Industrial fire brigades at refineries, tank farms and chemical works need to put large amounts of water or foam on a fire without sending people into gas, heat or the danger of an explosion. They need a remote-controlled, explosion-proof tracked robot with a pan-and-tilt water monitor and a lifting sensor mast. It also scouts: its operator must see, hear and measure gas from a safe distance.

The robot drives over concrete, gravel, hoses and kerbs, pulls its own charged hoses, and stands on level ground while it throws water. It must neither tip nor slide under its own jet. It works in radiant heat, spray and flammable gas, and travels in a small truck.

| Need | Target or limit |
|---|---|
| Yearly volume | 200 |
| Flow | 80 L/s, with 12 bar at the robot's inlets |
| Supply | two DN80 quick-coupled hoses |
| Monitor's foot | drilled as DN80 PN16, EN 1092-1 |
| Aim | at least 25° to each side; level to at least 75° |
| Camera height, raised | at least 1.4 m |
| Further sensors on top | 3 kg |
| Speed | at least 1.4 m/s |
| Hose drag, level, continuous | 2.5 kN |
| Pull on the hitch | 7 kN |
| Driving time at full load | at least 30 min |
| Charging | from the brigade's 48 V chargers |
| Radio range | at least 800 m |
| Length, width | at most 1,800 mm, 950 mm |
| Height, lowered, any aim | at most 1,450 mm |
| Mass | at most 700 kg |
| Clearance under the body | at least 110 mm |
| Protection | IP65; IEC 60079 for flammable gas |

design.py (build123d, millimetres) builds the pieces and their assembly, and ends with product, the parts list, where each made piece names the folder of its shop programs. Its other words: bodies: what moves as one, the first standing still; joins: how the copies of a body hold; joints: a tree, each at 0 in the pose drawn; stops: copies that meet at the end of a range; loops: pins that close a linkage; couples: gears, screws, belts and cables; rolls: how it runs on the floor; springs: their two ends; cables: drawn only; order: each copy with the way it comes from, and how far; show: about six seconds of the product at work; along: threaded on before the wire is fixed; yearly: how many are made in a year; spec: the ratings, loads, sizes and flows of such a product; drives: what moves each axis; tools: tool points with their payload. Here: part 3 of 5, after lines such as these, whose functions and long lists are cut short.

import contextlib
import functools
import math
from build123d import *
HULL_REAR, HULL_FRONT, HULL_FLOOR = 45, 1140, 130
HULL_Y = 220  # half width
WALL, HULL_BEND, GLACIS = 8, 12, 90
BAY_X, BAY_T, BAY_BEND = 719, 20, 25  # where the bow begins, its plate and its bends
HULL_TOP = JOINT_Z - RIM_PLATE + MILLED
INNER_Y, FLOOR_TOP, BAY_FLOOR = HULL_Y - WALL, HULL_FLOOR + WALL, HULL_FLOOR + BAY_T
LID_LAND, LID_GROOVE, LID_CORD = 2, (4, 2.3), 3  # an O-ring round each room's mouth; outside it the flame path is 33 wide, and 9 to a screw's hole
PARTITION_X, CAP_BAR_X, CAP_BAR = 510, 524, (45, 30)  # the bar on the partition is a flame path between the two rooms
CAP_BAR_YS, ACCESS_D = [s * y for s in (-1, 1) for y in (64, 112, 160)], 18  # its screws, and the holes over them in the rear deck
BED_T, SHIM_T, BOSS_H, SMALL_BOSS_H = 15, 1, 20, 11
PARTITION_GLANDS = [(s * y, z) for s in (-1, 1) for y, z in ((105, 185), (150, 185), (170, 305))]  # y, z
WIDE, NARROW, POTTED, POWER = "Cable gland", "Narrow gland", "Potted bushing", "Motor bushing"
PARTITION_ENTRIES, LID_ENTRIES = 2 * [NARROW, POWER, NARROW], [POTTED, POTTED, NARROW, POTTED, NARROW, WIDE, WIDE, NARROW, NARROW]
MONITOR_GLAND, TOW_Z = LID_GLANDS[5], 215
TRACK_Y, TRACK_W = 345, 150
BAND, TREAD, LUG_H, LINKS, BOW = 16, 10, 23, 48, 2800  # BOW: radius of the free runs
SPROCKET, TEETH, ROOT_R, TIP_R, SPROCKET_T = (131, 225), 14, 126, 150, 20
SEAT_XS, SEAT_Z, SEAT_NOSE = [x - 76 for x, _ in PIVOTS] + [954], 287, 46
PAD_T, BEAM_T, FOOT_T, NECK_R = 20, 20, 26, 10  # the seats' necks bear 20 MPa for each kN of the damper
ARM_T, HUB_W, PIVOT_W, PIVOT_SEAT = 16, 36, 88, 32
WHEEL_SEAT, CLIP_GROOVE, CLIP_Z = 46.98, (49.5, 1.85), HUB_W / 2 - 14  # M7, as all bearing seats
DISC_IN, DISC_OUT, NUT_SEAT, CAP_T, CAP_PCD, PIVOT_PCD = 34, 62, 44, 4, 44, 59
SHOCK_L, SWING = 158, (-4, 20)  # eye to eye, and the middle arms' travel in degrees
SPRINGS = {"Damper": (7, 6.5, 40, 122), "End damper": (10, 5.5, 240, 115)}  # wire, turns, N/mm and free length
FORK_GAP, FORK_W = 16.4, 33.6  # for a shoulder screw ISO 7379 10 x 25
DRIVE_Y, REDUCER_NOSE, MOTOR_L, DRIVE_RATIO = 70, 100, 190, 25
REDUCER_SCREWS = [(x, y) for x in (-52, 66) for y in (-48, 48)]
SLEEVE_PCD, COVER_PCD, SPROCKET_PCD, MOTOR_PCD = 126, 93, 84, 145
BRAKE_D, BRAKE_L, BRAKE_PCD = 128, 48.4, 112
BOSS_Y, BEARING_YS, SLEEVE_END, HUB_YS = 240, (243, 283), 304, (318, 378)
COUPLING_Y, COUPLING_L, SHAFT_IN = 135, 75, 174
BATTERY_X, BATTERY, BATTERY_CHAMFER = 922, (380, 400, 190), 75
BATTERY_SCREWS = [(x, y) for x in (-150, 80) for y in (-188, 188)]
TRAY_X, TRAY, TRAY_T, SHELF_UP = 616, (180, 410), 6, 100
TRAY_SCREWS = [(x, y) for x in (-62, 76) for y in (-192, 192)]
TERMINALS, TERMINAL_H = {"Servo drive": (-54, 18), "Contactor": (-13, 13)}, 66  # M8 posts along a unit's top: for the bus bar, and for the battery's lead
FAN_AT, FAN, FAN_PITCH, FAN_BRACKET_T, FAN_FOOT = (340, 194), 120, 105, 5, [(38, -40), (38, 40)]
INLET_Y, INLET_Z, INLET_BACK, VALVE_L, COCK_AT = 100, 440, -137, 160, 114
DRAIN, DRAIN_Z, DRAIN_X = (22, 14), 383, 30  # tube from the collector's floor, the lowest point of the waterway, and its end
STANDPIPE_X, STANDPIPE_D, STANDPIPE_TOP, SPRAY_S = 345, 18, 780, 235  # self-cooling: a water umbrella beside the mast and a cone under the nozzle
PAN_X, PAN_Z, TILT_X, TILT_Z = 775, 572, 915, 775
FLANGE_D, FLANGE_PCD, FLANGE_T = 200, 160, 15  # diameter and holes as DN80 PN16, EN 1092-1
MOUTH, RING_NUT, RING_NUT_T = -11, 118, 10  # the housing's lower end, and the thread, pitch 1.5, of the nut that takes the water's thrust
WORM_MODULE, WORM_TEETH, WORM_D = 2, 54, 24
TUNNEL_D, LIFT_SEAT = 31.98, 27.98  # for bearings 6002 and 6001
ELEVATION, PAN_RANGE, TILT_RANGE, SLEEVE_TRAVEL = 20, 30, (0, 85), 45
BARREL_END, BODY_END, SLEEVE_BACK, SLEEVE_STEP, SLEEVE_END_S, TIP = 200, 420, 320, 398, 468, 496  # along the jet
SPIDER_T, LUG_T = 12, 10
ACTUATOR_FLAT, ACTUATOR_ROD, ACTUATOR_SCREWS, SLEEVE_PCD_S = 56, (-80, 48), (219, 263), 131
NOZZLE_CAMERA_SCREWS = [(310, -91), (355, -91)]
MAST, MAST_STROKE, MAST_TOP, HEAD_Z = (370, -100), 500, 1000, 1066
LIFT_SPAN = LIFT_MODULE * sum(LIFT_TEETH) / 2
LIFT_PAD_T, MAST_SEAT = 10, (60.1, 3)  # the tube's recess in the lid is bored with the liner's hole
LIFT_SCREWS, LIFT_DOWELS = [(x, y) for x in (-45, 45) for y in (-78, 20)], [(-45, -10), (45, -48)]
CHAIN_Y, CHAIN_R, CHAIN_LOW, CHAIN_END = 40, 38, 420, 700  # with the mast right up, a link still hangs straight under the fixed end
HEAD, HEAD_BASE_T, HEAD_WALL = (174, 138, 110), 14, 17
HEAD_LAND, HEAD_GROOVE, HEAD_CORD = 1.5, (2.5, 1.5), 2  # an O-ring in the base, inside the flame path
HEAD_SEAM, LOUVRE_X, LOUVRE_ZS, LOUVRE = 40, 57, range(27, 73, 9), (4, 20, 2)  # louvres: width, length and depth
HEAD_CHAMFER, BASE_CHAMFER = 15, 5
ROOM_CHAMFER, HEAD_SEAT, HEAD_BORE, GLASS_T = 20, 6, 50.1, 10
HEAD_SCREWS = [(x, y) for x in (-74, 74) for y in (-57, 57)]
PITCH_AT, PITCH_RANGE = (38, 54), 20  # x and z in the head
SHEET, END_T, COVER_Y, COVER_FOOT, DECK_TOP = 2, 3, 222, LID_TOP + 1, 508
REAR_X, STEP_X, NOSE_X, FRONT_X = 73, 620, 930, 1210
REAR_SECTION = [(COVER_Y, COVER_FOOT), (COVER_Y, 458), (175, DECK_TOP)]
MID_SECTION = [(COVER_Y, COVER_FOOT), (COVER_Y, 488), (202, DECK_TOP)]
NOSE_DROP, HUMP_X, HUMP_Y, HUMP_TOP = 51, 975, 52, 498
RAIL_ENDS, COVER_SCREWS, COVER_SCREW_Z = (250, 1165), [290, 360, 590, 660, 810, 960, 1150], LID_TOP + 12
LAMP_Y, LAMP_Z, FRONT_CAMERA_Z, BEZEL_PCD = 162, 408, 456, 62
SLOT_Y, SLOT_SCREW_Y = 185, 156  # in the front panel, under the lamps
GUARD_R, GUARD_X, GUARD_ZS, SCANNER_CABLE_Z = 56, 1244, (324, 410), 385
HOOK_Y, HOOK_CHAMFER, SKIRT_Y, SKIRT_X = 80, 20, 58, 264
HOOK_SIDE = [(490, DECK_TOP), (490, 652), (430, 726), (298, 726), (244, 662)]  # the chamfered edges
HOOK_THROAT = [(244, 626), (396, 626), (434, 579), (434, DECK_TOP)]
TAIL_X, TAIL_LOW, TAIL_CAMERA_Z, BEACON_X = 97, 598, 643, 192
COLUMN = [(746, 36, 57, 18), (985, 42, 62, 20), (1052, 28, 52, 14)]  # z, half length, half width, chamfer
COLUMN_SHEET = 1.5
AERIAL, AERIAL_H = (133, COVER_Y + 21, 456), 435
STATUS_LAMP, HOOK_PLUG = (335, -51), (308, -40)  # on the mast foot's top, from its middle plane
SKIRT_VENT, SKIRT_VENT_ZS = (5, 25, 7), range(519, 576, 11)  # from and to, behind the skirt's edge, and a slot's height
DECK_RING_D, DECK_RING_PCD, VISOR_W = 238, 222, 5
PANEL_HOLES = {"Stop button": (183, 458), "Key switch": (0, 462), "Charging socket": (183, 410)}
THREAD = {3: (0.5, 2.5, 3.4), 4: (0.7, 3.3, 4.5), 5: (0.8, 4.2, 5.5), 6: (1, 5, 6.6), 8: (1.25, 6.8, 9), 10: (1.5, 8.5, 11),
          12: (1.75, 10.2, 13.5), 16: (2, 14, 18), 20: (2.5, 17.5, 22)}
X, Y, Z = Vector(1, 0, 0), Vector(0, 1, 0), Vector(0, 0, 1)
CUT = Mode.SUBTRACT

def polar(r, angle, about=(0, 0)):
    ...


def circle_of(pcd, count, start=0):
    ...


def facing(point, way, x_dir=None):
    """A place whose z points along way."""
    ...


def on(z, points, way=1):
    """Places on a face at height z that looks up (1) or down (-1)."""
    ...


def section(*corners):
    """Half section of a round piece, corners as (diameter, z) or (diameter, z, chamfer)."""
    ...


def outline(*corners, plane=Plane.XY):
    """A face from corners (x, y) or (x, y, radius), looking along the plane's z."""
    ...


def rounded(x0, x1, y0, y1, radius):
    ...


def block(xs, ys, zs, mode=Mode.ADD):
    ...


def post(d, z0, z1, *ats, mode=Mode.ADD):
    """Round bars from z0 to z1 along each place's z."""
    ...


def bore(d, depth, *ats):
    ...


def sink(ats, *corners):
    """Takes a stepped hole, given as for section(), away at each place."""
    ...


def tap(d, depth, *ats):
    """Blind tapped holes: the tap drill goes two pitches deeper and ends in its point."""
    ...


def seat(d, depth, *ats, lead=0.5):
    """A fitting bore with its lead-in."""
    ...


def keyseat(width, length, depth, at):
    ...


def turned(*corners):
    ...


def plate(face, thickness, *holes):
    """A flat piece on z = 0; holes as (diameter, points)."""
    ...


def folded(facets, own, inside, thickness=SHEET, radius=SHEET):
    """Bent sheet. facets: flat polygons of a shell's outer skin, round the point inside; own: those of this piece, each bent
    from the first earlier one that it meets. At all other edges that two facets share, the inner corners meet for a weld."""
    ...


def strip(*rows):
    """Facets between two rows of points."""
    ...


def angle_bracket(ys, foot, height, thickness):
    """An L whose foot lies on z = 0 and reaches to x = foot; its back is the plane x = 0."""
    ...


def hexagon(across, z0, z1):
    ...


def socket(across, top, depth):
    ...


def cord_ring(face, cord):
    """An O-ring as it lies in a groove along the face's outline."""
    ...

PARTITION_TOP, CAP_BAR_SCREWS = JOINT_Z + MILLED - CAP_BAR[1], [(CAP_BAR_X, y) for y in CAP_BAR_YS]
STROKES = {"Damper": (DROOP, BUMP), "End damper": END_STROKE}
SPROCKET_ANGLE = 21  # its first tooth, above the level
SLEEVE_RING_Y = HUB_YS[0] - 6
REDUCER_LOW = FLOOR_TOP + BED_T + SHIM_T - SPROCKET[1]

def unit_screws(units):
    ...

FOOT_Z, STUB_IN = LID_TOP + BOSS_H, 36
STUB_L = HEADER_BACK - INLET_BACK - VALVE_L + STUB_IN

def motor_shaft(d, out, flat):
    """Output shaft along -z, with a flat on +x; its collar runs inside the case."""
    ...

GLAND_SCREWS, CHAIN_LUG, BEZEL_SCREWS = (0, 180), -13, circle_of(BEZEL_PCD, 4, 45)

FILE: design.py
LIFT_MOTOR_SCREWS = [(x, y - LIFT_SPAN) for x, y in circle_of(32, 4, 45)]


def make_lift_pad():
    return plate(rounded(-57, 57, -92, 46, 8), LIFT_PAD_T, (6, LIFT_SCREWS), (5, LIFT_DOWELS), (38, [(0, 0)]))


def make_lift_bracket():
    with BuildPart() as bracket:
        block((-52, 52), (-90, 30), (0, 42))
        block((-38, 38), (-90, 30), (20, 42), CUT)
        bore(6.6, 42, *on(42, LIFT_SCREWS))
        bore(5, 42, *on(42, LIFT_DOWELS))
        seat(LIFT_SEAT, 16, Pos(0, 0, 20))
        post(22, 0, 20, mode=CUT)
        sink(on(0, [(0, -LIFT_SPAN)], -1), (0, 0), (43, 0), (43, -15), (25, -15), (25, -20), (0, -20))
        bore(4.5, 5, *on(20, LIFT_MOTOR_SCREWS))
    return bracket.part


def make_lift_motor():  # z = 0 at its face, the shaft along -z
    with BuildPart() as motor:
        revolve(section((0, -2.5), (24.95, -2.5), (24.95, 0), (42, 0), (42, 41.5), (41, 41.5), (41, 108.5, 1.5), (0, 108.5)), Axis.Z)
        sink([Pos()], (0, -2.5), (8.1, -2.5), (8.1, 10), (14, 10), (14, 16), (0, 16))
        bore(4, 8, *on(0, circle_of(32, 4, 45), -1))
    return motor.part


def make_lift_motor_shaft():
    return motor_shaft(8, 22, 3)


def make_limit_switch():  # inductive, M8 x 1
    with BuildPart() as switch:
        post(8, -4.6, 17)
        add(hexagon(13, 0, 4))
    return switch.part


def make_dog_screw():  # ISO 4028 M8 x 12
    with BuildPart() as screw:
        revolve(section((0, -12), (5.5, -12), (5.5, -8), (8, -8, 0.5), (8, 0), (0, 0)), Axis.Z)
        socket(4, 0, 3)
    return screw.part


def chain_links(length):
    """A straight run of drag chain along z, with its end bracket at the top."""
    with BuildPart() as run:
        block((-6, 6), (-7.5, 7.5), (0, length))
        block((-6, 6), (-18, -7.5), (length - 10, length))
        block((-4, 4), (-5, 5), (0, length), CUT)
        for z in range(10, int(length) - 20, 20):
            block((3, 7), (-5, 5), (z, z + 12), CUT)
        bore(4, 10, Pos(0, CHAIN_LUG, length))
    return run.part


def make_chain_moving():
    with BuildPart() as chain:
        add(chain_links(HEAD_Z - CHAIN_LOW))
    return chain.part


def make_chain_fixed():
    with BuildPart() as chain:
        add(chain_links(CHAIN_END - CHAIN_LOW))
        ring = Face(outline((-6, -7.5), (6, -7.5), (6, 7.5), (-6, 7.5)).outer_wire(), [outline((-4, -5), (4, -5), (4, 5), (-4, 5)).outer_wire()])
        revolve(ring, Axis((CHAIN_R, 0, 0), -Y), 180)
    return chain.part


def make_chain_bracket():
    end = -2 * CHAIN_R - 10
    with BuildPart() as bracket:
        add(plate(outline((end, 14, 5), (-12, 14), (-12, 50, 5), (end, 50, 5)), END_T, (9, [(-2 * CHAIN_R, CHAIN_Y)]), (4.5, [(-2 * CHAIN_R, CHAIN_Y + CHAIN_LUG)])))
        post(60, 0, END_T, mode=CUT)
    return bracket.part


def head_room(below=0):
    with BuildPart() as room:
        extrude(Pos(0, 0, -below) * octagon(HEAD[0] / 2 - HEAD_WALL, HEAD[1] / 2 - HEAD_WALL, ROOM_CHAMFER), HEAD[2] - HEAD_WALL + below)
        fillet(room.edges().filter_by(Axis.Z) + room.edges().group_by(Axis.Z)[-1], 5)
    return room.part


HEAD_UNIT_Z, HEAD_REAR_Z, GRILLE, GAS_X, GAS_OUT = 54, 58, (-20, 40), -15, (45, -30)
INTERCOM_AT = facing((GRILLE[0], HEAD[1] / 2, GRILLE[1]), Y)


def head_body():
    with BuildPart() as head:
        Box(*HEAD, align=(Align.CENTER, Align.CENTER, Align.MIN))
        chamfer(head.edges().filter_by(Axis.Z) + head.edges().group_by(Axis.Z)[-1], HEAD_CHAMFER)
        add(head_room(), mode=CUT)
        for s in (-1, 1):
            block((HEAD_SEAM - 1, HEAD_SEAM + 1), (s * (HEAD[1] / 2 - 1), s * HEAD[1]), (0, HEAD[2]), CUT)
    return head.part


def make_sensor_head():
    front, back, side = facing((HEAD[0] / 2, 0, PITCH_AT[1]), X), facing((-HEAD[0] / 2, 0, HEAD_REAR_Z), -X), facing((0, -HEAD[1] / 2, HEAD_UNIT_Z), -Y)
    with BuildPart() as head:
        add(head_body())
        tap(6, 15, *on(0, HEAD_SCREWS, -1))
        for face in (front, back):
            bore(HEAD_BORE, HEAD_WALL, face)
            tap(3, 7, *[face * Pos(*p) for p in BEZEL_SCREWS])
        bore(20, HEAD_WALL, side * Pos(GAS_X, 0))
        bore(36, HEAD_WALL, INTERCOM_AT)
        for z in LOUVRE_ZS:
            keyseat(*LOUVRE, facing((LOUVRE_X, -HEAD[1] / 2, z), -Y))
    return head.part


def make_intercom():  # M36 x 1.5; a sintered disc lies behind its grille
    with BuildPart() as unit:
        revolve(section((0, -HEAD_WALL), (36, -HEAD_WALL, 1), (36, 0), (40, 0), (40, 2, 0.8), (0, 2)), Axis.Z)
        bore(3, 3, *on(2, [polar(r, 360 * k / n) for r, n in ((0, 1), (6.5, 6), (13, 12)) for k in range(n)]))
    return unit.part


SERVO_FACE, SERVO_SCREWS = 27, [(x, z) for x in (-9, 24) for z in (-9, 9)]
HEAD_UNITS = {"Gas detector": ((52, 30, 34), [(-5, -34)], 31), "Head terminal": ((30, 24, 30), [(-40, 26)], 21)}
SERVO_FOOT = [(PITCH_AT[0] - 21, 40), (PITCH_AT[0] + 8, 40)]


def head_groove(across):
    """The outline that lies so far across the seal's groove from its inner wall."""
    out = HEAD_LAND + across
    corners = octagon_corners(HEAD[0] / 2 - HEAD_WALL + out, HEAD[1] / 2 - HEAD_WALL + out, ROOM_CHAMFER + out * (2 - math.sqrt(2)))
    return outline(*[(*corner, 5 + out) for corner in corners])


def make_head_seal():
    return cord_ring(head_groove(HEAD_GROOVE[0] / 2), HEAD_CORD)


def make_head_base():  # the rod's plug, set in sealant, closes the three holes in the middle; the units' screws go into blind holes
    with BuildPart() as base:
        extrude(octagon(HEAD[0] / 2, HEAD[1] / 2, HEAD_CHAMFER), HEAD_BASE_T)
        chamfer(base.edges().group_by(Axis.Z)[0], BASE_CHAMFER)
        for d, points in ((6.6, HEAD_SCREWS + circle_of(20, 3)), (12, [(0, CHAIN_Y)]), (4, [(0, CHAIN_Y + CHAIN_LUG)]), (20, [GAS_OUT])):
            bore(d, HEAD_BASE_T, *on(HEAD_BASE_T, points))
        extrude(Pos(0, 0, HEAD_BASE_T) * (head_groove(HEAD_GROOVE[0]) - head_groove(0)), HEAD_GROOVE[1], dir=-Z, mode=CUT)
        bore(40.1, HEAD_SEAT, *on(0, [(0, 0)], -1))
        bore(11, HEAD_SEAT, *on(0, HEAD_SCREWS, -1))
        tap(4, 7, *on(HEAD_BASE_T, unit_screws(HEAD_UNITS) + SERVO_FOOT))
    return base.part


def make_window_bezel():  # its spigot is a flame path; the glass is cemented in from behind, against a shoulder
    with BuildPart() as bezel:
        revolve(section((43.2, -HEAD_WALL), (50, -HEAD_WALL, 0.3), (50, 0), (74, 0), (74, 4, 1), (54, 4), (53, 12), (48, 12), (39, -2), (39, GLASS_T - HEAD_WALL),
                        (43.2, GLASS_T - HEAD_WALL)), Axis.Z)
        bore(3.4, 4, *on(4, BEZEL_SCREWS))
    return bezel.part


def make_pitch_bracket():  # x runs across the head
    with BuildPart() as bracket:
        add(angle_bracket((-15, 29), 22, PITCH_AT[1] + 18, SHEET))
        face = facing((SHEET, 0, PITCH_AT[1]), X)
        bore(9, SHEET, face)
        bore(3.4, SHEET, *[face * Pos(*p) for p in SERVO_SCREWS])
        bore(4.5, SHEET, *on(SHEET, [(y - SERVO_FACE + SHEET, PITCH_AT[0] - x) for x, y in SERVO_FOOT]))
    return bracket.part


def make_pitch_motor():  # z = 0 at its face, the shaft along -z
    with BuildPart() as motor:
        extrude(rounded(-15, 31, -16, 16, 3), 20)
        post(20, 31, 62, facing((0, 5, 10), X))
        sink([Pos()], (0, 0), (6.1, 0), (6.1, 10), (14, 10), (14, 16), (0, 16))
        bore(3, 7, *on(0, SERVO_SCREWS, -1))
    return motor.part


def make_pitch_motor_shaft():
    return motor_shaft(6, 17, 2.5)


def make_pitch_hub():
    with BuildPart() as hub:
        revolve(section((6, 0), (34, 0, 0.5), (34, 4, 0.5), (15, 4), (15, 13, 0.5), (6, 13)), Axis.Z)
        bore(3.4, 4, *on(4, [(0, -12), (0, 12)]))
        bore(4, 7.5, facing((7.5, 0, 8.5), X))
    return hub.part


def make_thermal_camera():  # looks along +x; z = 0 on the hub's face
    with BuildPart() as camera:
        block((-18, 16), (-17, 17), (-20, 0))
        post(18, 16, 28, facing((0, 0, -10), X))
        bore(3, 7, *on(0, [(0, -12), (0, 12)]))
    return camera.part


def make_flanged_unit(length, window):
    """A flameproof lamp or camera with a spigot of 50."""
    with BuildPart() as unit:
        revolve(section((0, -length), (50, -length, 2), (50, 0), (74, 0), (74, 4, 1), (54, 4), (53, 14), (window + 4, 14), (window, 10), (window, 5), (0, 5)), Axis.Z)
        bore(3.4, 4, *on(4, BEZEL_SCREWS))
    return unit.part


def make_disc(d, thickness):
    return turned((0, 0), (d, 0), (d, thickness), (0, thickness))


def make_gas_arrester():  # sintered, M20 x 1.5; the sample comes in through one and leaves through another
    return turned((0, -12), (20, -12, 1), (20, 0), (26, 0), (26, 5, 1.5), (0, 5))


# ---------------------------------------------------------------- Covers

def hood(x0, x1, start, end=None):
    """Facets of a cover along x, from half sections (y, z)."""
    whole = lambda x, half: [(x, -y, z) for y, z in half] + [(x, y, z) for y, z in half[::-1]]
    return strip(whole(x0, start), whole(x1, end or start))


def end_face(half, radius=2 * SHEET):
    corners = [half[0], *[(*c, radius) for c in half[1:]]]
    return outline(*[(-y, *rest) for y, *rest in corners], *corners[::-1])


def cover_holes(x0, x1):
    bore(6.6, SHEET, *[facing((x, s * COVER_Y, COVER_SCREW_Z), Y * s) for x in COVER_SCREWS if x0 < x < x1 for s in (-1, 1)])


OVER = [2, 1, 3, 0, 4]  # the top of a hood, then its chamfers and sides
NOSE_SECTION = [MID_SECTION[0]] + [(y, z - NOSE_DROP) for y, z in MID_SECTION[1:]]
nose_top = lambda x: DECK_TOP - NOSE_DROP * (x - NOSE_X) / (FRONT_X - NOSE_X)
HUMP_SLOPE = 0.7  # of its cheeks
HUMP_FOOT = HUMP_Y + HUMP_SLOPE * (HUMP_TOP - DECK_TOP + NOSE_DROP)

def make_rear_deck():
    with BuildPart() as deck:
        add(folded(hood(REAR_X, STEP_X, REAR_SECTION), OVER, (300, 0, 400)))
        cover_holes(REAR_X, STEP_X)
        extrude(Pos(*MAST, DECK_TOP) * rounded(-90, 50, -53, 53, 10), -SHEET, mode=CUT)
        bore(STANDPIPE_D + 4, SHEET, Pos(STANDPIPE_X, 0, DECK_TOP))
        bore(ACCESS_D, SHEET, *on(DECK_TOP, CAP_BAR_SCREWS))
        bore(10, SHEET, *[facing((AERIAL[0], s * COVER_Y, AERIAL[2] - 40), Y * s) for s in (-1, 1)])
    return deck.part


def make_rear_panel():
    with BuildPart() as panel:
        add(plate(end_face(REAR_SECTION), END_T, (22.3, PANEL_HOLES.values())))
        for s in (-1, 1):  # open below, so that the cover drops over the inlets
            extrude(Pos(s * INLET_Y, INLET_Z) * outline((-47, -100), (47, -100), (47, 47, 46.9), (-47, 47, 46.9)), END_T, mode=CUT)
        extrude(Pos(0, DRAIN_Z) * outline((-13, -30), (13, -30), (13, 13, 12.9), (-13, 13, 12.9)), END_T, mode=CUT)
    return panel.part


def make_aerial_bracket():
    with BuildPart() as bracket:
        add(angle_bracket((-13, 13), 34, 26, END_T))
        bore(12.3, END_T, Pos(AERIAL[1] - COVER_Y, 0, END_T))
    return bracket.part


def make_deck_step():
    with BuildPart() as step:
        add(plate(end_face(MID_SECTION), END_T))
        extrude(end_face([(190, 360), (190, 450), (150, 490)], 10), END_T, mode=CUT)
        block((-230, 230), (360, FOOT_Z + 2), (0, END_T), CUT)
    return step.part


DECK_RING_SCREWS = circle_of(DECK_RING_PCD, 8)


def make_monitor_deck():
    with BuildPart() as deck:
        add(folded(hood(STEP_X + END_T, NOSE_X - 0.4, MID_SECTION), OVER, (800, 0, 400)))
        cover_holes(STEP_X, NOSE_X)
        bore(FLANGE_D + 4, SHEET, Pos(PAN_X, 0, DECK_TOP))
        bore(4.5, SHEET, *[Pos(PAN_X, 0) * at for at in on(DECK_TOP, DECK_RING_SCREWS)])
        bore(20, SHEET, Pos(*MONITOR_GLAND, DECK_TOP))
    return deck.part


def make_deck_ring():
    return plate(Face(Wire.make_circle(DECK_RING_D / 2)), SHEET, (FLANGE_D + 2, [(0, 0)]), (4.5, DECK_RING_SCREWS))


def make_nose():
    slope = facing((FRONT_X, 0, nose_top(FRONT_X)), Vector(NOSE_DROP, 0, FRONT_X - NOSE_X).normalized())
    with BuildPart() as nose:
        add(folded(hood(NOSE_X, FRONT_X, MID_SECTION, NOSE_SECTION), OVER, (1000, 0, 380)))
        cover_holes(NOSE_X, FRONT_X)
        extrude(slope * rounded(-110, 20, -40, 40, 10), 2 * SHEET, both=True, mode=CUT)  # room for the front camera
    return nose.part


def make_nose_hump():
    half = lambda x, top: [(HUMP_Y + HUMP_SLOPE * (top - nose_top(x) - 1.2), nose_top(x) + 1.2), (HUMP_Y, top)]
    with BuildPart() as hump:
        add(folded(hood(HUMP_X, FRONT_X, half(HUMP_X, DECK_TOP + 2), half(FRONT_X, HUMP_TOP)), [1, 0, 2], (1100, 0, 400)))
    return hump.part


def make_hump_visor():  # the lip round the front camera's hump
    foot, slant = DECK_TOP - NOSE_DROP, VISOR_W * math.hypot(1, HUMP_SLOPE)
    half = [(HUMP_Y, HUMP_TOP, 4), (HUMP_FOOT, foot), (HUMP_FOOT - slant, foot), (HUMP_Y + HUMP_SLOPE * VISOR_W - slant, HUMP_TOP - VISOR_W, 2)]
    return plate(outline(*half, *[(-y, *rest) for y, *rest in half[::-1]]), END_T)


def make_front_panel():
    half = [(COVER_Y, COVER_FOOT - 8, 4), *[(*c, 4) for c in NOSE_SECTION[1:]], (HUMP_FOOT, DECK_TOP - NOSE_DROP), (HUMP_Y, HUMP_TOP, 4)]
    units = [(-LAMP_Y, LAMP_Z), (LAMP_Y, LAMP_Z), (0, FRONT_CAMERA_Z)]
    with BuildPart() as panel:
        add(plate(outline(*[(-y, *rest) for y, *rest in half], *half[::-1]), END_T, (50.5, units), (3, [(y + u, z + v) for y, z in units for u, v in BEZEL_SCREWS]), (9, [(0, SCANNER_CABLE_Z)])))
        for s in (-1, 1):
            extrude(Pos(s * SLOT_Y, COVER_FOOT) * rounded(-18, 18, -2, 2, 1.9), END_T, mode=CUT)
            bore(3, END_T, Pos(s * SLOT_SCREW_Y, COVER_FOOT, END_T))
    return panel.part


GUARD_BACK, SCANNER_X, SCANNER_SCREWS = FRONT_X + END_T - GUARD_X, 10, (-38, 38)


def guard_outline(less=0):
    r = GUARD_R - less
    return outline((GUARD_BACK - less, -r), (r, -r, r - 0.001), (r, r, r - 0.001), (GUARD_BACK - less, r))


def make_scanner_guard():
    high = GUARD_ZS[1] - GUARD_ZS[0]
    with BuildPart() as guard:
        with BuildSketch():
            for r, mode in ((GUARD_R, Mode.ADD), (GUARD_R - SHEET, CUT)):
                Circle(r, mode=mode)
            Rectangle(GUARD_R, 2 * GUARD_R, align=(Align.MAX, Align.CENTER), mode=CUT)
            with Locations(*[(0, s * (GUARD_R - SHEET / 2)) for s in (-1, 1)]):
                Rectangle(-GUARD_BACK, SHEET, align=(Align.MAX, Align.CENTER))
        extrude(amount=high)
        block((0, GUARD_R), (-GUARD_R, GUARD_R), (0, 24), CUT)  # the scanner's window
        for z in (42, 54, 66, 78):
            extrude(Plane.XZ * rounded(-24, -7, z - 2.5, z + 2.5, 2.4), GUARD_R, both=True, mode=CUT)
        post(3, -GUARD_R, GUARD_R, *[facing((x, 0, z), Y) for x in (-21.5, -15.5, -9.5) for z in (7, 13, 19, 25)], mode=CUT)
    return guard.part


def make_guard_roof():
    return plate(guard_outline(), END_T)


def make_guard_floor():
    return plate(guard_outline(), END_T, (63, [(SCANNER_X, 0)]), (3, [(SCANNER_X, y) for y in SCANNER_SCREWS]))


def make_scanner():
    with BuildPart() as scanner:
        revolve(section((0, -5), (86, -5, 1), (86, 0), (62, 0), (62, 8), (54, 8), (54, 26), (62, 26), (62, 74, 4), (0, 74)), Axis.Z)
        bore(3.4, 5, *on(0, [(0, y) for y in SCANNER_SCREWS]))
    return scanner.part


def hook_facets():
    """The mast foot's skin about y = 0: right side, left side, their chamfers, and the back that joins them."""
    side = [Vector(x, 0, z) for x, z in HOOK_SIDE]
    outs = [(b - a).normalized().cross(-Y) for a, b in zip(side, side[1:])]
    outs = [n * math.copysign(1, n.dot(a - Vector(380, 0, 600))) for n, a in zip(outs, side)]
    shifts = [outs[0], *[(u + v) / (1 + u.dot(v)) for u, v in zip(outs, outs[1:])], Z / outs[-1].Z]
    rows = {s: ([tuple(p + Y * s * HOOK_Y) for p in side], [tuple(p + n * HOOK_CHAMFER + Y * s * (HOOK_Y - HOOK_CHAMFER)) for p, n in zip(side, shifts)]) for s in (-1, 1)}
    faces = [rows[s][0] + [(x, s * HOOK_Y, z) for x, z in HOOK_THROAT] for s in (-1, 1)]
    return faces + strip(*rows[-1]) + strip(*rows[1]) + strip(rows[-1][1], rows[1][1])


HOOK_INSIDE = (380, 0, 640)


def make_hook_side_right():
    with BuildPart() as side:
        add(folded(hook_facets(), [0, 2, 3, 4, 5], HOOK_INSIDE))
    return side.part


def make_hook_side_left():
    with BuildPart() as side:
        add(mirror(make_hook_side_right(), Plane.XZ, mode=Mode.PRIVATE))
    return side.part


def make_hook_back():
    with BuildPart() as back:
        add(folded(hook_facets(), [12, 11, 13, 10], HOOK_INSIDE))
        extrude(Pos(MAST[0], 0, COLUMN[0][0]) * octagon(*[v - 5 for v in COLUMN[0][1:3]], 14), -SHEET, mode=CUT)
        bore(8.2, SHEET, Pos(*STATUS_LAMP, COLUMN[0][0]))
        bore(ACCESS_D, SHEET, Pos(*HOOK_PLUG, COLUMN[0][0]))
    return back.part


def make_skirt_side():
    front = HOOK_SIDE[0][0] + 14
    start, end, high = SKIRT_VENT
    with BuildPart() as skirt:
        extrude(outline((SKIRT_X, DECK_TOP), (front, DECK_TOP), (front, 636), (220, 636), (220, TAIL_LOW), (SKIRT_X, 580)), SHEET)
        for z in SKIRT_VENT_ZS:
            extrude(Pos(SKIRT_X, z) * rounded(start, end, -high / 2, high / 2, 2), SHEET, mode=CUT)
    return skirt.part


def make_status_lamp():
    return turned((0, -16), (8, -16, 0.5), (8, 0), (12, 0), (12, 14), (10, 19), (5, 22), (0, 22))


def make_skirt_back():
    return plate(outline((SHEET - SKIRT_Y, DECK_TOP), (SKIRT_Y - SHEET, DECK_TOP), (SKIRT_Y - SHEET, 580), (SHEET - SKIRT_Y, 580)), SHEET)


TAIL_TOP = max(p[2] for p in hook_facets()[-1] if p[0] == HOOK_SIDE[-1][0])
TAIL_SECTION = [(HOOK_Y, TAIL_LOW), (HOOK_Y, HOOK_SIDE[-1][1]), (HOOK_Y - HOOK_CHAMFER, TAIL_TOP)]
BEACON_SCREWS = [(BEACON_X, y) for y in (-33, 33)]


def make_tail_hood():
    end = HOOK_SIDE[-1][0] - 0.05
    with BuildPart() as tail:
        add(folded(hood(TAIL_X, end, TAIL_SECTION), OVER, (150, 0, 620)))
        block((218, end), (-HOOK_Y, HOOK_Y), (TAIL_LOW, HOOK_THROAT[0][1]), CUT)
        bore(4.5, SHEET, *on(TAIL_TOP, BEACON_SCREWS))
        bore(10, SHEET, Pos(BEACON_X, 0, TAIL_TOP))
    return tail.part


def make_tail_floor():
    return plate(outline((TAIL_X, SHEET - HOOK_Y), (218, SHEET - HOOK_Y), (218, HOOK_Y - SHEET), (TAIL_X, HOOK_Y - SHEET)), SHEET)


def make_tail_panel():
    return plate(end_face(TAIL_SECTION), END_T, (50.5, [(0, TAIL_CAMERA_Z)]), (3, [(u, TAIL_CAMERA_Z + v) for u, v in BEZEL_SCREWS]))


def make_beacon():
    with BuildPart() as beacon:
        revolve(section((0, 0), (78, 0), (78, 6, 1), (56, 6), (56, 26, 2), (0, 26)), Axis.Z)
        bore(4.5, 6, *on(6, [(0, y) for _, y in BEACON_SCREWS]))
    return beacon.part


def make_beacon_dome():
    return turned((0, 26), (50, 26), (46, 52), (34, 62), (0, 64))


def octagon_corners(length, width, corner):
    return [(sx * x, sy * y) for sx, sy, way in ((1, 1, 1), (-1, 1, -1), (-1, -1, 1), (1, -1, -1)) for x, y in ((length, width - corner), (length - corner, width))[::way]]


def octagon(length, width, corner):
    return outline(*octagon_corners(length, width, corner))


def column_half(low, high, gap):
    """Half of an eight-sided length of the column; two alike make it up."""
    rings = [[(x, y, z + dz) for x, y in octagon_corners(*size)] for (z, *size), dz in ((low, gap), (high, -gap))]
    with BuildPart() as half:
        add(folded(strip(*[ring + ring[:1] for ring in rings]), [1, 0, 2, 3], (0, 0, (low[0] + high[0]) / 2), COLUMN_SHEET, COLUMN_SHEET))
    return half.part


def make_column_half():
    return column_half(COLUMN[0], COLUMN[1], 0.1)


def make_column_cone():
    return column_half(COLUMN[1], COLUMN[2], 0.28)


def make_aerial():
    with BuildPart() as aerial:
        revolve(section((0, -14), (12, -14, 0.8), (12, 0), (18, 0), (16, 22), (9, 36), (8, 150), (6, 150), (5, AERIAL_H - 24), (8, AERIAL_H - 24), (8, AERIAL_H, 2), (0, AERIAL_H)), Axis.Z)
    return aerial.part


def make_panel_control(*head):
    """A 22 mm control or socket; head: its outline before the panel."""
    return turned((0, -42), (20, -42), (20, -14), (22, -14), (22, 0), *head)


# ---------------------------------------------------------------- Pieces: what each is made of, or bought as

S355, SHEET_STEEL, INOX, ALU, ALU_SHEET = "structural steel S355", "steel DC01", "stainless steel 304", "aluminium 6061-T6", "aluminium 5052-H32"
DARK, GEAR_GREY, BODY, WHITE, BLACK = "#3b3c48 paint", "#8f8b8d paint", "#8e909e paint", "#c4c3c6 paint", "black anodised aluminium"
MADE = [
    (S355, DARK, "Hull belly, Hull bow, Hull side, Partition, Partition bar, Keel, Floor rib, Bay cheek, Bow skid, Hull rim, Lid, Lid rib, Bay rib, Hatch ring, Lifting eye, Sleeve boss, "
                 "Beam pad, Drive bed, Large boss, Small boss, Tow eye, Cover rail, Side beam, Outrigger, Roller shelf, Mast tube, Lift pad, Chain bracket"),
    (S355, GEAR_GREY, "Outrigger cap"),
    ("cast steel", GEAR_GREY, "Trailing arm, Front bogie, Shock seat left, Shock seat right"),
    ("wear steel 450 HB", "#6c6a72 paint", "Sprocket"),
    ("steel C45", "#6c6a72 paint", "Sprocket hub"),
    ("steel C45", "zinc steel", "Pivot washer, Wheel spacer, Idler block, Shaft washer, Lift pinion, Lift gear"),
    ("alloy steel 42CrMo4", "blackened steel", "Wheel axle, Drive shaft"),
    ("alloy steel 42CrMo4", "zinc steel", "Pivot pin"),
    (ALU, "#8b888c anodised aluminium", "Road wheel, Idler wheel, Return roller, Seal cover, Lift bracket, Pitch hub"),
    (ALU, "#a5a09e anodised aluminium", "Pivot cap, Wheel cap, Roller cap, Window bezel, Worm cap"),
    (ALU, "#55565e anodised aluminium", "Roller stand, Shaft sleeve, Hatch cover, Nozzle body, Baffle"),
    (ALU, "#9a98a0 anodised aluminium", "Pattern sleeve"),
    (ALU, BLACK, "Tooth ring, Sleeve lug, Actuator plate"),
    (ALU, WHITE, "Valve body"),
    (ALU, BODY, "Head base"),
    (ALU_SHEET, "aluminium", "Power tray, Control tray, Fan bracket, Pitch bracket"),
    ("aluminium A356", BODY, "Sensor head"),
    ("phosphor bronze", "bronze", "Flame liner, Screw liner, Ring nut, Mast gland, Guide ring"),
    (INOX, "stainless steel", "Collector, Collector cap, Collector lug, Inlet stub, Feed pipe, Feed spool, Standpipe, Drain pipe, Feed flange, Monitor leg, Nozzle spider, Baffle stem, Mast rod, "
                              "Rod plug, Seal sleeve, Reducer shim"),
    ("stainless steel 420", "stainless steel", "Worm"),
    (INOX, WHITE, "Elbow, Lower bend, Upper bend, Monitor flange, Riser, Swivel spigot, Stop lug, Swivel housing, Monitor shelf, Camera stalk, Barrel"),
    (SHEET_STEEL, BODY, "Rear deck, Rear panel, Aerial bracket, Deck step, Monitor deck, Deck ring, Nose, Nose hump, Hump visor, Front panel, Scanner guard, Guard roof, Guard floor, "
                        "Hook side right, Hook side left, Hook back, Skirt side, Skirt back, Tail hood, Tail floor, Tail panel, Column half, Column cone"),
    ("copper", "tin-plated copper", "Bus bar"),
    ("rubber NR", "black rubber", "Battery pad"),
    ("FR4", "green plastic", "Controller board"),
]
pieces = {name: {"folder": name.lower().replace(" ", "_"), "material": material, "finish": finish} for material, finish, names in MADE for name in names.split(", ")}


def thread(male, d, start, end, pitch=None):
    """start and end: points, or heights on the z axis."""
    ends = [[0, 0, p] if isinstance(p, (int, float)) else list(p) for p in (start, end)]
    return {"male": male, "d": d, "pitch": pitch or THREAD[d][0], "from": ends[0], "to": ends[1]}


def tapped(d, depth, ats):
    return [thread(False, d, at.position, (at * Pos(0, 0, -depth)).position) for at in ats]


def buy(name, sold_as, material=None, finish=None, grams=None, threads=None, **more):
    entry = {"bought": sold_as, "material": material, "finish": finish, "grams": grams, "threads": threads, **more}
    pieces[name] = {key: value for key, value in entry.items() if value is not None}


for name, threads in {
        "Pivot pin": [thread(True, 20, -BEAM_T - 18, -BEAM_T)], "Wheel axle": [thread(True, 16, NUT_SEAT + 12, NUT_SEAT - 2.5)],
        "Ring nut": [thread(True, RING_NUT, -RING_NUT_T, -2, 1.5)], "Swivel housing": [thread(False, RING_NUT, MOUTH, -2, 1.5)],
        "Inlet stub": [thread(True, 88, STUB_L, STUB_L - 22, 2)],
        "Valve body": [thread(False, 88, 4, 24, 2), thread(False, 88, VALVE_L - 12, VALVE_L - STUB_IN + 4, 2)],
        "Barrel": [thread(True, 96, BARREL_END, BARREL_END - 22, 2)], "Nozzle body": [thread(False, 96, BARREL_END - 25, BARREL_END, 2)],
        "Baffle stem": [thread(True, 12, BODY_END + 10, BODY_END - 6.5), thread(True, 12, BARREL_END - 16, BARREL_END + 1)],
        "Baffle": [thread(False, 12, BODY_END - 10, BODY_END + 13)]}.items():
    pieces[name]["threads"] = threads

BEARINGS = {"6204": (20, 47, 14, 106), "6002": (15, 32, 9, 30), "6001": (12, 28, 8, 0), "6208": (40, 80, 18, 370), "90x115": (90, 115, 13, 330)}
for size, (inner, outer, width, grams) in BEARINGS.items():
    for ring in ("inner", "outer"):
        if grams:
            kind = "sealed crossed roller bearing, C0 44 kN, one-piece rings" if size == "90x115" else f"ball bearing {size}-2RS"
            buy(f"Bearing {size} {ring}", f"{kind} {inner} x {outer} x {width}", "bearing steel 100Cr6", "steel", round(grams * (0.36 if ring == "inner" else 0.64)))
        else:
            buy(f"Bearing {size} {ring}", f"BEARING {size}")
REDUCER = f"right-angle bevel-helical reducer gearbox {DRIVE_RATIO}:1, 600 N m, splined output"
MOTOR = "brushless servo motor 48 V 2.8 kW, 2750 rpm, 9.7 N m, 130 flange, with encoder and a steel rear face for the brake"
BRAKE = f"spring-applied brake 16 N m, 24 V, bore 19, {BRAKE_D} x {BRAKE_L}"
PAN_MOTOR = "flameproof brushless planetary gear motor 55 mm with its own CAN driver and absolute multi-turn encoder, 24 V 4.5 A, 216 rpm, 3.5 N m"
TILT_MOTOR = "flameproof planetary gear motor 55 mm, 24 V 2.4 A, 92 rpm, 3.5 N m, with absolute multi-turn CAN encoder"
LIFT_MOTOR, PITCH_MOTOR = "planetary gear motor 42 mm with CAN encoder, 24 V 2.4 A, 420 rpm, 0.8 N m", "worm gear motor 24 V 10 rpm, 1 N m, 46 x 32, shaft 6 mm, with CAN encoder"
ACTUATOR = f"flameproof electric linear actuator 24 V, 500 N, 10 mm/s, stroke {SLEEVE_TRAVEL}"
LEAD_SCREW, DRAG_CHAIN = "trapezoidal lead screw Tr20x4 with machined end and bronze nut", f"drag chain 8 x 10, R {CHAIN_R}, antistatic"
COUPLER, CHECK = "DN80 male quick hose coupling with release ring", "swing check valve insert DN80 PN16"
LAMP, CAMERA, BEACON = "flameproof LED headlamp 24 V 10 W", "flameproof infrared camera 24 V 3 W", "flameproof LED beacon 24 V 3 W"
buy("Track", f"rubber track {TRACK_W} wide, {LINKS} links, steel cords and cores, flame-retardant", "rubber", "#26262c rubber", 21000)
for kind, grams in (("Damper", (270, 158, 330)), ("End damper", (345, 195, 550))):
    sold_as = (f"coil-over shock absorber, {SHOCK_L} eye to eye, stroke {sum(STROKES[kind]):.0f}, oil damped with bump and rebound cushions, "
               f"shot-peened chrome-silicon spring {SPRINGS[kind][2]} N/mm, free length {SPRINGS[kind][3]}")
    buy(f"{kind} body", sold_as, "steel", "black paint", grams[0])
    buy(f"{kind} rod", sold_as, "steel", "blackened steel", grams[1], [thread(False, 8, (0, -FORK_GAP / 2, -SHOCK_L), (0, -FORK_W / 2, -SHOCK_L))])
    buy(f"{kind} spring", sold_as, "spring steel", "black paint", grams[2])
buy("Pivot bush", "flanged composite bush 30 x 34 x 26, flange 42", "mild steel strip with sintered bronze and PTFE lining", "tin-plated steel", 46)
buy("Shoulder screw", "shoulder screw ISO 7379 10 x 25, M8", "alloy steel", "blackened steel", 28, [thread(True, 8, -25, -38)])
buy("Shaft seal", "rotary shaft seal 50 x 72 x 8, type A, nbr", "rubber NBR", "black rubber", 20)
buy("Worm seal", "rotary shaft seal 12 x 26 x 7, type A, nbr", "rubber NBR", "black rubber", 5)
for size in ("12 x 8 x 50", "6 x 6 x 20"):
    buy(f"Key {size.replace(' ', '')}", f"parallel key DIN6885 A {size}, steel C45", "steel C45", "steel")
buy("Reducer case", REDUCER, "cast iron", "#3f6390 paint", 15000, tapped(8, 18, [facing((REDUCER_NOSE, 0, 0), X) * Pos(*p) for p in circle_of(MOTOR_PCD, 4, 45)]))
buy("Reducer output", REDUCER, "steel", "steel", 3270)
buy("Gear coupling", "crowned-tooth gear coupling 84 x 75, 900 N m, bores splined 40 x 1.25, takes 0.4 mm and 1 degree", "steel", "blackened steel", 2000)
buy("Reducer input", REDUCER, "steel", "steel", 300)
buy("Drive motor", MOTOR, "aluminium and steel", "black paint", 9500, tapped(6, 16, on(MOTOR_L, circle_of(BRAKE_PCD, 3, 90))))
buy("Drive rotor", MOTOR, "steel", "steel", 3300)
buy("Brake body", BRAKE, "mild steel S235", "zinc steel", 2344)
buy("Brake disc", BRAKE, "steel", "blackened steel", 255)
buy("Battery", "lithium iron phosphate battery pack 48 V 100 Ah, 360 A peak, potted in a steel case, with protection, thermistor, BMS, touch-safe sockets and a switched charging port",
    "steel", "#2d5f9a paint", 56000)
buy("Main fuse", "pull-out fuse disconnect 80 V with slow fuses of 250 A, 25 A and 15 A", "PA6 V0", "orange plastic", 220)
buy("Power plug", "latching right-angle battery connector, one pole, 80 V 200 A, 400 A peak, crimped on 25 to 35 mm2", "PA6 V0", "orange plastic", 55)
buy("Auxiliary plug", "latching right-angle connector, two poles, 80 V 30 A", "PA6 V0", "black plastic", 35)
buy("Cable lug", "tubular crimp cable lug M8 for 25 to 35 mm2", "copper", "tin-plated copper", 18)
for name, sold_as, finish, grams in (("Servo drive", "regenerative servo drive 48 V, 70 A, 180 A peak, CAN, with brake output and safe torque off", "black anodised aluminium", 1100),
                                     ("Converter", "DC/DC converter 48 V to 24 V, 500 W, current limited", "aluminium", 700),
                                     ("Contactor", "main contactor 48 V 250 A, 500 A peak, coil 24 V, with mirror contact", "black plastic", 430),
                                     ("Precharge relay", "relay 80 V DC 10 A, coil 24 V", "black plastic", 50),
                                     ("Precharge resistor", "aluminium-cased wirewound resistor 47 ohm 50 W", "aluminium", 30),
                                     ("Data radio", "data radio 24 V 2 W, 1 km", "aluminium", 220),
                                     ("Video radio", "video radio with six inputs and two-way sound 24 V 8 W, 1 km", "aluminium", 300),
                                     ("Switch barrier", "intrinsically safe isolating barrier for two NAMUR sensors, 24 V 1 W", "grey plastic", 90),
                                     ("Head terminal", "terminal block 16 ways, 24 V 4 A", "grey plastic", 30),
                                     ("Gas detector", "multi-gas detector module with pump 24 V 2 W", "yellow plastic", 120)):
    buy(name, sold_as, "aluminium" if "alum" in finish else "PA6-GF30 V0", finish, grams, tapped(8, 12, on(TERMINAL_H, [(x, 0) for x in TERMINALS.get(name, ())])) or None)
buy("Fan", "axial fan 120 x 120 x 25, 24 V 4 W", "PBT-GF30", "black plastic", 150)
buy("Tray post", "hexagon standoff M6 x 100, male and female", "steel", "zinc steel", 62, [thread(True, 6, 0, -12), thread(False, 6, SHELF_UP, SHELF_UP - 15)])
buy("Board post", "hexagon standoff M3 x 10, male and female", "brass", "brass", 2, [thread(True, 3, 0, -6), thread(False, 3, 10, 2.5)])
for name, sold_as in ((WIDE, "cable gland M20 x 1.5, cable 7 to 13 mm"), (NARROW, "cable gland M20 x 1.5, cable 3 to 8 mm"), (POTTED, "potted bushing M20 x 1.5 for three cables")):
    buy(name, f"flameproof {sold_as}, IP68", "brass", "nickel-plated", 70, [thread(True, 20, 0, -12, 1.5)])
buy(POWER, "flameproof potted bushing M25 x 1.5 for four cores, IP68", "brass", "nickel-plated", 95, [thread(True, 25, 0, -12, 1.5)])
buy("Deck grommet", "rubber grommet for a 20 hole, cable 12", "rubber EPDM", "black rubber")
buy("Access plug", f"blind rubber grommet for an {ACCESS_D} hole", "rubber EPDM", "black rubber")
buy("Hook plug", f"domed rubber plug for an {ACCESS_D} hole", "rubber EPDM", "#8e909e rubber")
buy("Aerial grommet", "rubber grommet for a 10 hole, cable 6", "rubber EPDM", "black rubber")
buy("Cable bush", "grommet bush for a 9 hole, cable 6", "PA6", "black plastic", 0.2)
buy("Small gland", "flameproof cable gland M12 x 1.5, cable 3 to 6 mm, IP68", "brass", "nickel-plated", 16, [thread(True, 12, 0, -9, 1.5)])
buy("Hose coupling", COUPLER, "aluminium", "#b4b8c4 anodised aluminium", 520, [thread(True, 88, 4, 22, 2)])
buy("Release ring", COUPLER, "aluminium", "#30344c anodised aluminium", 150)
buy("Check seat", CHECK, INOX, "stainless steel", 170)
buy("Check flap", CHECK, INOX, "stainless steel", 115)
buy("Cooling spray", "full cone spray nozzle M12, 120 degrees", "brass", "brass", 40, [thread(True, 12, 0, -10)])
buy("Umbrella spray", "deflector spray nozzle M12, 170 degrees, 0.8 L/s at 12 bar", "brass", "brass", 45, [thread(True, 12, 0, -10)])
buy("Bleed cock", "bleed cock M12 with a cross handle, 16 bar", "brass", "black paint", 35, [thread(True, 12, 0, -10)])
buy("Drain valve", "automatic drain valve M16, bore 10, open below 0.3 bar, 16 bar", "stainless steel 316", "stainless steel", 70, [thread(True, 16, 0, -12)])
buy("Pressure valve", "flameproof motorised pressure control valve DN80 PN16 with weld ends, outlet pressure sensor and a damped spring return to a set stop, 24 V 1 A, CAN",
    "stainless steel 316", "stainless steel", 9000)
buy("Breather", "flameproof sintered breather M20 x 1.5, IP66", "stainless steel 316", "stainless steel", 55, [thread(True, 20, 0, -12, 1.5)])
for size in ("5x20", "10x35"):
    buy(f"Dowel {size}", f"ISO2338 {size}")
for size in ("110x4", "83x3", "84x3", "95x3", "99x3", "40x2", "41x3"):
    buy(f"Ring seal {size}", f"ORING {size}", "rubber NBR", "black rubber")
LID_SEALS = {"Rear lid seal": 555, "Front lid seal": 634}  # inner diameter when round
for name, inner in LID_SEALS.items():
    buy(name, f"O-ring {inner} x {LID_CORD}, nbr", "rubber NBR", "black rubber")
buy("Head seal", f"O-ring 142 x {HEAD_CORD}, nbr", "rubber NBR", "black rubber")
buy("Button screw M12x25", "button head socket screw M12 x 25, class 12.9", "alloy steel", "zinc steel", 30, [thread(True, 12, 0, -25)])
buy("Shaft circlip", "shaft circlip DIN 471 90 x 3, groove 86.5 x 3.15", "stainless spring steel 301", "stainless steel", 45)
buy("Worm wheel", f"throated worm wheel, module {WORM_MODULE}, {WORM_TEETH} teeth, for a single-start right-hand worm of {WORM_D}, bored 90 with a keyway", "phosphor bronze", "bronze", 560)
buy("Worm shim", "shim washer DIN 988 22 x 32, stacked to 0.3 to 0.7 in steps of 0.05", "steel", "steel", 1.7)
buy("Hub circlip", "bore circlip DIN 472 47 x 1.75, groove 49.5 x 1.85", "spring steel", "blackened steel", 6)
buy("Handwheel", "star knob 40 with a steel bush, plain bore 8 and a cross hole", "bakelite", "black plastic", 22)
buy("Spring pin", "stainless slotted spring pin 3 x 16", "stainless spring steel 301", "stainless steel", 0.6)
for axis, sold_as in (("Pan", PAN_MOTOR), ("Tilt", TILT_MOTOR)):
    buy(f"{axis} motor", sold_as, "steel", "#22232b paint", 1700)
    buy(f"{axis} motor shaft", sold_as, "steel", "steel", 20)
buy("Junction box", "flameproof junction box 56 x 84 x 138, 24 terminals", "aluminium", "#a3a3a0 paint", 900, tapped(5, 12, on(0, [(0, -26), (0, 26)], -1)))
buy("Aiming camera", "flameproof flame-seeking camera 24 V 5 W", "aluminium", "#2a2a36 paint", 600, [thread(True, 20, 0, -14, 1.5)])
buy("Actuator case", ACTUATOR, "aluminium", "#1f1f2b paint", 1600)
buy("Actuator rod", ACTUATOR, INOX, "blackened steel", 130, tapped(8, 18, [Pos(0, 0, SLEEVE_STEP - LUG_T)]))
buy("Guide band", "split piston guide ring 104 x 99 x 9.5, carbon-filled PTFE", "PTFE", "black plastic", 16)
buy("Nozzle camera", "flameproof camera 24 V 3 W, 84 x 44 x 40", "aluminium", "#1f1f2b paint", 300, tapped(5, 10, [facing((-ACTUATOR_FLAT - 6, t, s), X) for s, t in NOZZLE_CAMERA_SCREWS]))
buy("Mast wiper", "rod wiper 40 x 48 x 6", "rubber NBR", "black rubber", 5)
buy("Screw seal", "rotary lip seal 20 x 26 x 4, nbr", "rubber NBR", "black rubber", 2)
buy("Lift screw", LEAD_SCREW, "stainless steel 304", "stainless steel", 1250, [thread(True, 10, -24, -15)])
buy("Lift nut", LEAD_SCREW, "bronze", "bronze", 170)
buy("Lift motor", LIFT_MOTOR, "steel", "zinc steel", 630, tapped(4, 8, on(0, circle_of(32, 4, 45), -1)))
buy("Lift motor shaft", LIFT_MOTOR, "steel", "steel", 12)
buy("Limit switch", "intrinsically safe inductive limit switch M8 x 1, NAMUR 8 V, senses all metals at 2 mm", "brass", "nickel-plated", 11, [thread(True, 8, 0, -4.6, 1)])
buy("Dog screw", "set screw with dog point ISO 4028 M8 x 12", "stainless steel A4", "stainless steel", 3, [thread(True, 8, 0, -8)])
buy("Chain moving", DRAG_CHAIN, "PA6-GF30", "black plastic", 84, tapped(4, 10, [Pos(0, CHAIN_LUG, HEAD_Z - CHAIN_LOW)]))
buy("Chain fixed", DRAG_CHAIN, "PA6-GF30", "black plastic", 55, tapped(4, 10, [Pos(0, CHAIN_LUG, CHAIN_END - CHAIN_LOW)]))
buy("Pitch motor", PITCH_MOTOR, "zinc", "zinc steel", 160, tapped(3, 7, on(0, SERVO_SCREWS, -1)))
buy("Pitch motor shaft", PITCH_MOTOR, "steel", "steel", 8)
buy("Thermal camera", "thermal camera core 24 V 2 W", "aluminium", "black anodised aluminium", 60, tapped(3, 7, on(0, [(0, -12), (0, 12)])))
buy("Window glass", "germanium window 43 x 10", "glass", "#1c2a30 glass", 77)
buy("Intercom", "flameproof microphone and speaker M36 x 1.5 with amplifier, 24 V 2 W, IP67", "stainless steel 316", "#3a3c46 steel", 70, [thread(True, 36, 0, -HEAD_WALL, 1.5)])
buy("Gas arrester", "sintered flame arrester M20 x 1.5", "stainless steel 316", "#3a3c46 steel", 35, [thread(True, 20, 0, -12, 1.5)])
buy("Headlamp", LAMP, "aluminium", "aluminium", 280)
buy("Headlamp lens", LAMP, "glass", "#fff4d0 glass", 15)
buy("Camera", CAMERA, "stainless steel 304", "stainless steel", 380)
buy("Camera lens", CAMERA, "glass", "#1c2a30 glass", 12)
buy("Scanner", "flameproof laser obstacle scanner 24 V 4 W", "aluminium", "black paint", 350)
buy("Beacon", BEACON, "aluminium", WHITE, 260)
buy("Beacon dome", BEACON, "PC", "#dfe8e2 plastic", 50)
buy("Status lamp", "encapsulated LED indicator lamp M8, green, 24 V 0.3 W, IP67", "PC", "#bfe8c4 plastic", 5, [thread(True, 8, 0, -16)])
buy("Aerial", "whip aerial on a spring foot, with M12 stud", "glass fibre", "#3c3c46 plastic", 45, [thread(True, 12, 0, -14)])
buy("Stop button", "emergency stop button 22 mm, 40 mm head, twist release, 2 NC, flameproof", "PA6 V0", "red plastic", 60, [thread(True, 22, 0, -14, 1.5)])
buy("Key switch", "key switch 22 mm, 48 V 5 A, flameproof", "brass", "nickel-plated", 70, [thread(True, 22, 0, -14, 1.5)])
buy("Charging socket", "charging socket 22 mm, 60 V 20 A, flameproof, with cap", "brass", "nickel-plated", 70, [thread(True, 22, 0, -14, 1.5)])
buy("Panel nut", "panel nut M22 x 1.5", "brass", "nickel-plated", 8, [thread(False, 22, 0, 4, 1.5)])
NUTS = {8: (13, 4), 10: (16, 5), 12: (18, 6)}  # across flats, height
for d in NUTS:
    buy(f"Thin nut M{d}", f"ISO4035 M{d}")
buy("Nut M20", "ISO4032 M20")
buy("Screw lock nut", "thin all-metal prevailing-torque lock nut M10, 16 across flats, 6 high", "steel", "zinc steel", 6, [thread(False, 10, 0, 6)])
buy("Lock nut M12", "ISO7040 M12", "stainless steel A4", "stainless steel")
buy("Axle lock nut", "thin all-metal prevailing-torque lock nut M16, 24 across flats, 8 high", "steel", "zinc steel", 18, [thread(False, 16, 0, 8)])
buy("Weld nut", "hexagon weld nut DIN 929 M4", "mild steel S235", "steel", 1.2, [thread(False, 4, 0, 3.5)])
SCREW_KINDS = {"Cap": "ISO4762", "Button": "ISO7380", "Countersunk": "ISO10642", "Hexagon": "ISO4017", "Set": "ISO4026"}


# ---------------------------------------------------------------- Layout, in the order of assembly
# Fixing screws and plain nuts get threadlocker. Seal covers, worm caps, motor flanges, pivot caps, bezels, and the threads of sprays and cocks get sealant;
# flame paths are laid in grease.

places, bodies, joins, joints, couples, loops, springs, stops, drives = {}, {"frame": []}, [], [], [], [], [], [], []
open_steps = [order := []]
SIDES = {-1: "right", 1: "left"}


def place(name, at, body="frame"):
    places.setdefault(name, []).append(at)
    bodies.setdefault(body, []).append(copy := f"{name}-{len(places[name])}")
    return copy


def up_of(at):
    return Plane(at).z_dir


def step(copies, way=None, travel=None, **more):
    way = {"from": [round(v, 5) + 0.0 for v in Vector(way)], "travel": travel} if way else {}
    open_steps[-1].append({"put": list(copies), **way, **more})
    return copies


def put(name, at, /, way=None, travel=None, body="frame", to=None, how="weld", **more):
    """One copy in a step of its own; to: the copies that it is joined to."""
    copy, = step([place(name, at, body)], way, travel, **more)
    joins.extend([copy, other, how] for other in ([to] if isinstance(to, str) else to or []))
    return copy


def put_all(name, ats, way, travel, body="frame", to=None, how="weld"):
    copies = step([place(name, at, body) for at in ats], way, travel)
    joins.extend([copy, to, how] for copy in copies if to)
    return copies


def screws(kind, d, length, ats, body="frame", clear=10):
    """Screws that are driven along the same way."""
    buy(name := f"{kind} screw M{d}x{length}", f"{SCREW_KINDS[kind]} M{d}x{length}")
    return put_all(name, ats, up_of(ats[0]), length + clear, body)


def bearing(size, at, housing, inner_body, outer_body, way, travel):
    inner, outer = step([place(f"Bearing {size} inner", at, inner_body), place(f"Bearing {size} outer", at, outer_body)], way, travel)
    if housing:
        joins.append([outer, housing, "press"])
    return inner, outer


@contextlib.contextmanager
def group(name, way=None, travel=None, **more):
    open_steps.append([])
    yield
    steps = open_steps.pop()
    open_steps[-1].append({"group": name, "steps": steps})
    step(["@" + name], way, travel, **more)


def joint(name, kind, parent, at, axis, span=None, **more):
    joints.append({"name": name, "type": kind, "on": parent, "moves": name, "at": list(Vector(at)), "axis": list(Vector(axis)), **({"range": list(span)} if span else {}), **more})


def upright(s, y, thickness, x=0, z=0):
    """For a plate drawn in x and z, whose inner face lies y from the middle on side s."""
    return facing((x, -y if s < 0 else y + thickness, z), -Y)


def outward(s, x, y, z):
    return facing((x, s * y, z), Y * s)


def around(at, z, points, way=1):
    return [at * p for p in on(z, points, way)]


# ---- The hull is welded first
belly = put("Hull belly", Pos())
bow = put("Hull bow", Pos(), X, 30, to=belly)
hull_sides = {s: put("Hull side", upright(s, INNER_Y, WALL), Y * s, 30, to=[belly, bow]) for s in SIDES}
partition = put("Partition", facing((PARTITION_X, 0, 0), X), Z, 230, to=[belly, *hull_sides.values()])
put("Floor rib", facing((BAY_X - WALL, 0, 0), X), Z, 230, to=[belly, bow, *hull_sides.values()])
bed = put("Drive bed", Pos(0, 0, FLOOR_TOP), Z, 230, to=belly)
put("Keel", facing((0, WALL / 2, 0), -Y), Z, 230, to=[belly, bed, partition])
put_all("Large boss", on(BAY_FLOOR, [(BATTERY_X + x, y) for x, y in BATTERY_SCREWS]), Z, 230, to=bow)
put_all("Small boss", on(FLOOR_TOP, [(TRAY_X + x, y) for x, y in TRAY_SCREWS] + [(FAN_AT[0] + x, FAN_AT[1] - y) for y, x in FAN_FOOT]), Z, 230, to=belly)
put("Tow eye", facing((HULL_REAR, 7.5, TOW_Z), -Y), -X, 30, to=belly)
put("Bow skid", facing((HULL_FRONT - GLACIS / 2, 0, HULL_FLOOR + GLACIS / 2), (X - Z).normalized()), (X - Z).normalized(), 30, to=bow)
cheeks = {s: put("Bay cheek", upright(s, HULL_Y, PAD_T), Y * s, 30, to=hull_sides[s]) for s in SIDES}
for s in SIDES:
    put("Sleeve boss", outward(s, SPROCKET[0], HULL_Y, SPROCKET[1]), Y * s, 30, to=hull_sides[s])
    put_all("Beam pad", [upright(s, HULL_Y, PAD_T, x) for x in SEAT_XS[:2]], Y * s, 30, to=hull_sides[s])
rim = put("Hull rim", Pos(0, 0, HULL_TOP), Z, 30, to=[belly, bow, *hull_sides.values()])
put("Partition bar", Pos(CAP_BAR_X, 0, PARTITION_TOP), Z, 40, to=[partition, rim, *hull_sides.values()])

step([place(name, facing((PARTITION_X, y, z), -X)) for name, (y, z) in zip(PARTITION_ENTRIES, PARTITION_GLANDS)], path=[[-50, 0, 0], [0, 0, 200]])


def track_drive(s):
    """Motor, brake and reducer inside the hull; shaft cartridge and sprocket from outside."""
    wheel, rotor, out = f"{SIDES[s]} track", f"{SIDES[s]} rotor", Y * s
    case_at = Pos(SPROCKET[0], s * DRIVE_Y, SPROCKET[1])
    motor_at, fixed = case_at * facing((REDUCER_NOSE, 0, 0), X), outward(s, SPROCKET[0], 0, SPROCKET[1])
    axis = fixed * Rot(0, 0, -s * SPROCKET_ANGLE)
    put("Reducer shim", case_at * Pos(0, 0, REDUCER_LOW - SHIM_T), Z, 220)
    with group(f"{SIDES[s]} drive", Z, 260):
        _, output, pinion = step([place("Reducer case", case_at), place("Reducer output", axis * Pos(0, 0, DRIVE_Y), wheel), place("Reducer input", motor_at, rotor)])
        put("Gear coupling", axis * Pos(0, 0, COUPLING_Y), out, 50, wheel)
        motor = step([place("Drive motor", motor_at), place("Drive rotor", motor_at, rotor)], X, 50)
        screws("Cap", 8, 30, around(motor_at, 14, circle_of(MOTOR_PCD, 4, 45)))
        step([place("Brake body", motor_at * Pos(0, 0, MOTOR_L)), place("Brake disc", motor_at * Pos(0, 0, MOTOR_L), rotor)], X, 30)
        screws("Cap", 6, 60, around(motor_at, MOTOR_L + BRAKE_L, circle_of(BRAKE_PCD, 3, 90)))
    screws("Cap", 10, 30, around(case_at, REDUCER_LOW + 18, REDUCER_SCREWS), clear=160)  # tightened once the shaft is in
    with group(f"{SIDES[s]} shaft cartridge", out, 90):
        sleeve = put("Shaft sleeve", fixed)
        put("Flame liner", axis, -out, 35, to=sleeve, how="press")
        with group(f"{SIDES[s]} shaft", out, 140):
            shaft = put("Drive shaft", axis, body=wheel)
            for y, way in zip(BEARING_YS, (-out, out)):
                joins.append([bearing("6208", axis * Pos(0, 0, y), sleeve, wheel, "frame", way, 100)[0], shaft, "press"])
        with group(f"{SIDES[s]} seal sleeve", out, 85):
            put("Seal sleeve", axis, body=wheel)
            put("Ring seal 40x2", axis * Pos(0, 0, SLEEVE_RING_Y), out, 12, wheel)
        with group(f"{SIDES[s]} seal", out, 85):
            put("Shaft seal", axis * Pos(0, 0, SLEEVE_END + 9) * Rot(180, 0, 0), -out, 20, to=put("Seal cover", fixed), how="press")
        screws("Cap", 5, 20, around(fixed, SLEEVE_END + 11, circle_of(COVER_PCD, 4, 45)))
        for way in (1, -1):
            put("Key 12x8x50", at := axis * facing((15 * way, 0, sum(HUB_YS) / 2), X * way, Z), up_of(at), 15, wheel)
    screws("Cap", 10, 25, around(fixed, BOSS_Y + 14, circle_of(SLEEVE_PCD, 6)))
    with group(f"{SIDES[s]} sprocket", out, 70):
        put("Sprocket hub", axis, body=wheel)
        sprocket = put("Sprocket", axis * Pos(0, 0, TRACK_Y - SPROCKET_T / 2), -out, 45, wheel)
        screws("Cap", 8, 30, around(axis, TRACK_Y - SPROCKET_T / 2, circle_of(SPROCKET_PCD, 7, 180 / 7), -1), wheel)
    put("Shaft washer", axis * Pos(0, 0, HUB_YS[1]), out, 10, wheel)
    screws("Cap", 12, 30, [axis * Pos(0, 0, HUB_YS[1] + 6)], wheel)
    joint(wheel, "hinge", "frame", (SPROCKET[0], s * TRACK_Y, SPROCKET[1]), Y)
    joint(rotor, "hinge", "frame", motor_at.position, X)
    couples.append({"follows": rotor, "drive": wheel, "ratio": s * DRIVE_RATIO, "between": [pinion, output], "unit": True})
    drives.append({"joint": wheel, "by": motor, "rated": 230, "peak": 600, "speed": 660, "brake": True})
    return sprocket


def wheel_bearings(s, name, point, carrier, hub):
    at = outward(s, point[0], TRACK_Y, point[1])
    for way in (1, -1):
        put("Hub circlip", at * facing((0, 0, way * (CLIP_Z - 1.75)), Z * way), Y * s * way, 25, carrier, hub, "snap")
    bearing("6204", at * Pos(0, 0, -HUB_W / 2), hub, name, carrier, -Y * s, 20)
    put("Wheel spacer", at * Pos(0, 0, 14 - HUB_W / 2), Y * s, 30, name)
    bearing("6204", at * Pos(0, 0, HUB_W / 2 - 14), hub, name, carrier, Y * s, 20)


def twin_wheel(s, name, point, carrier, disc, cap):
    """Two discs, clamped through the bearings' inner rings by the axle's nut."""
    at, out = outward(s, point[0], TRACK_Y, point[1]), Y * s
    put(disc, at * Rot(180, 0, 0), -out, 40, name)
    put("Wheel axle", at, -out, 125, name)
    outer = put(disc, at, out, 45, name)
    put("Axle lock nut", at * Pos(0, 0, NUT_SEAT), out, 25, name)
    put(cap, at * Pos(0, 0, DISC_OUT - CAP_T), out, 10, name)
    screws("Countersunk", 4, 10, around(at, DISC_OUT, circle_of(CAP_PCD, 4)), name)
    joint(name, "hinge", carrier, at.position, Y)
    couples.append({"follows": name, "drive": f"{SIDES[s]} track", "between": [outer, sprockets[s]], "belt": f"Track-{(s + 3) // 2}"})
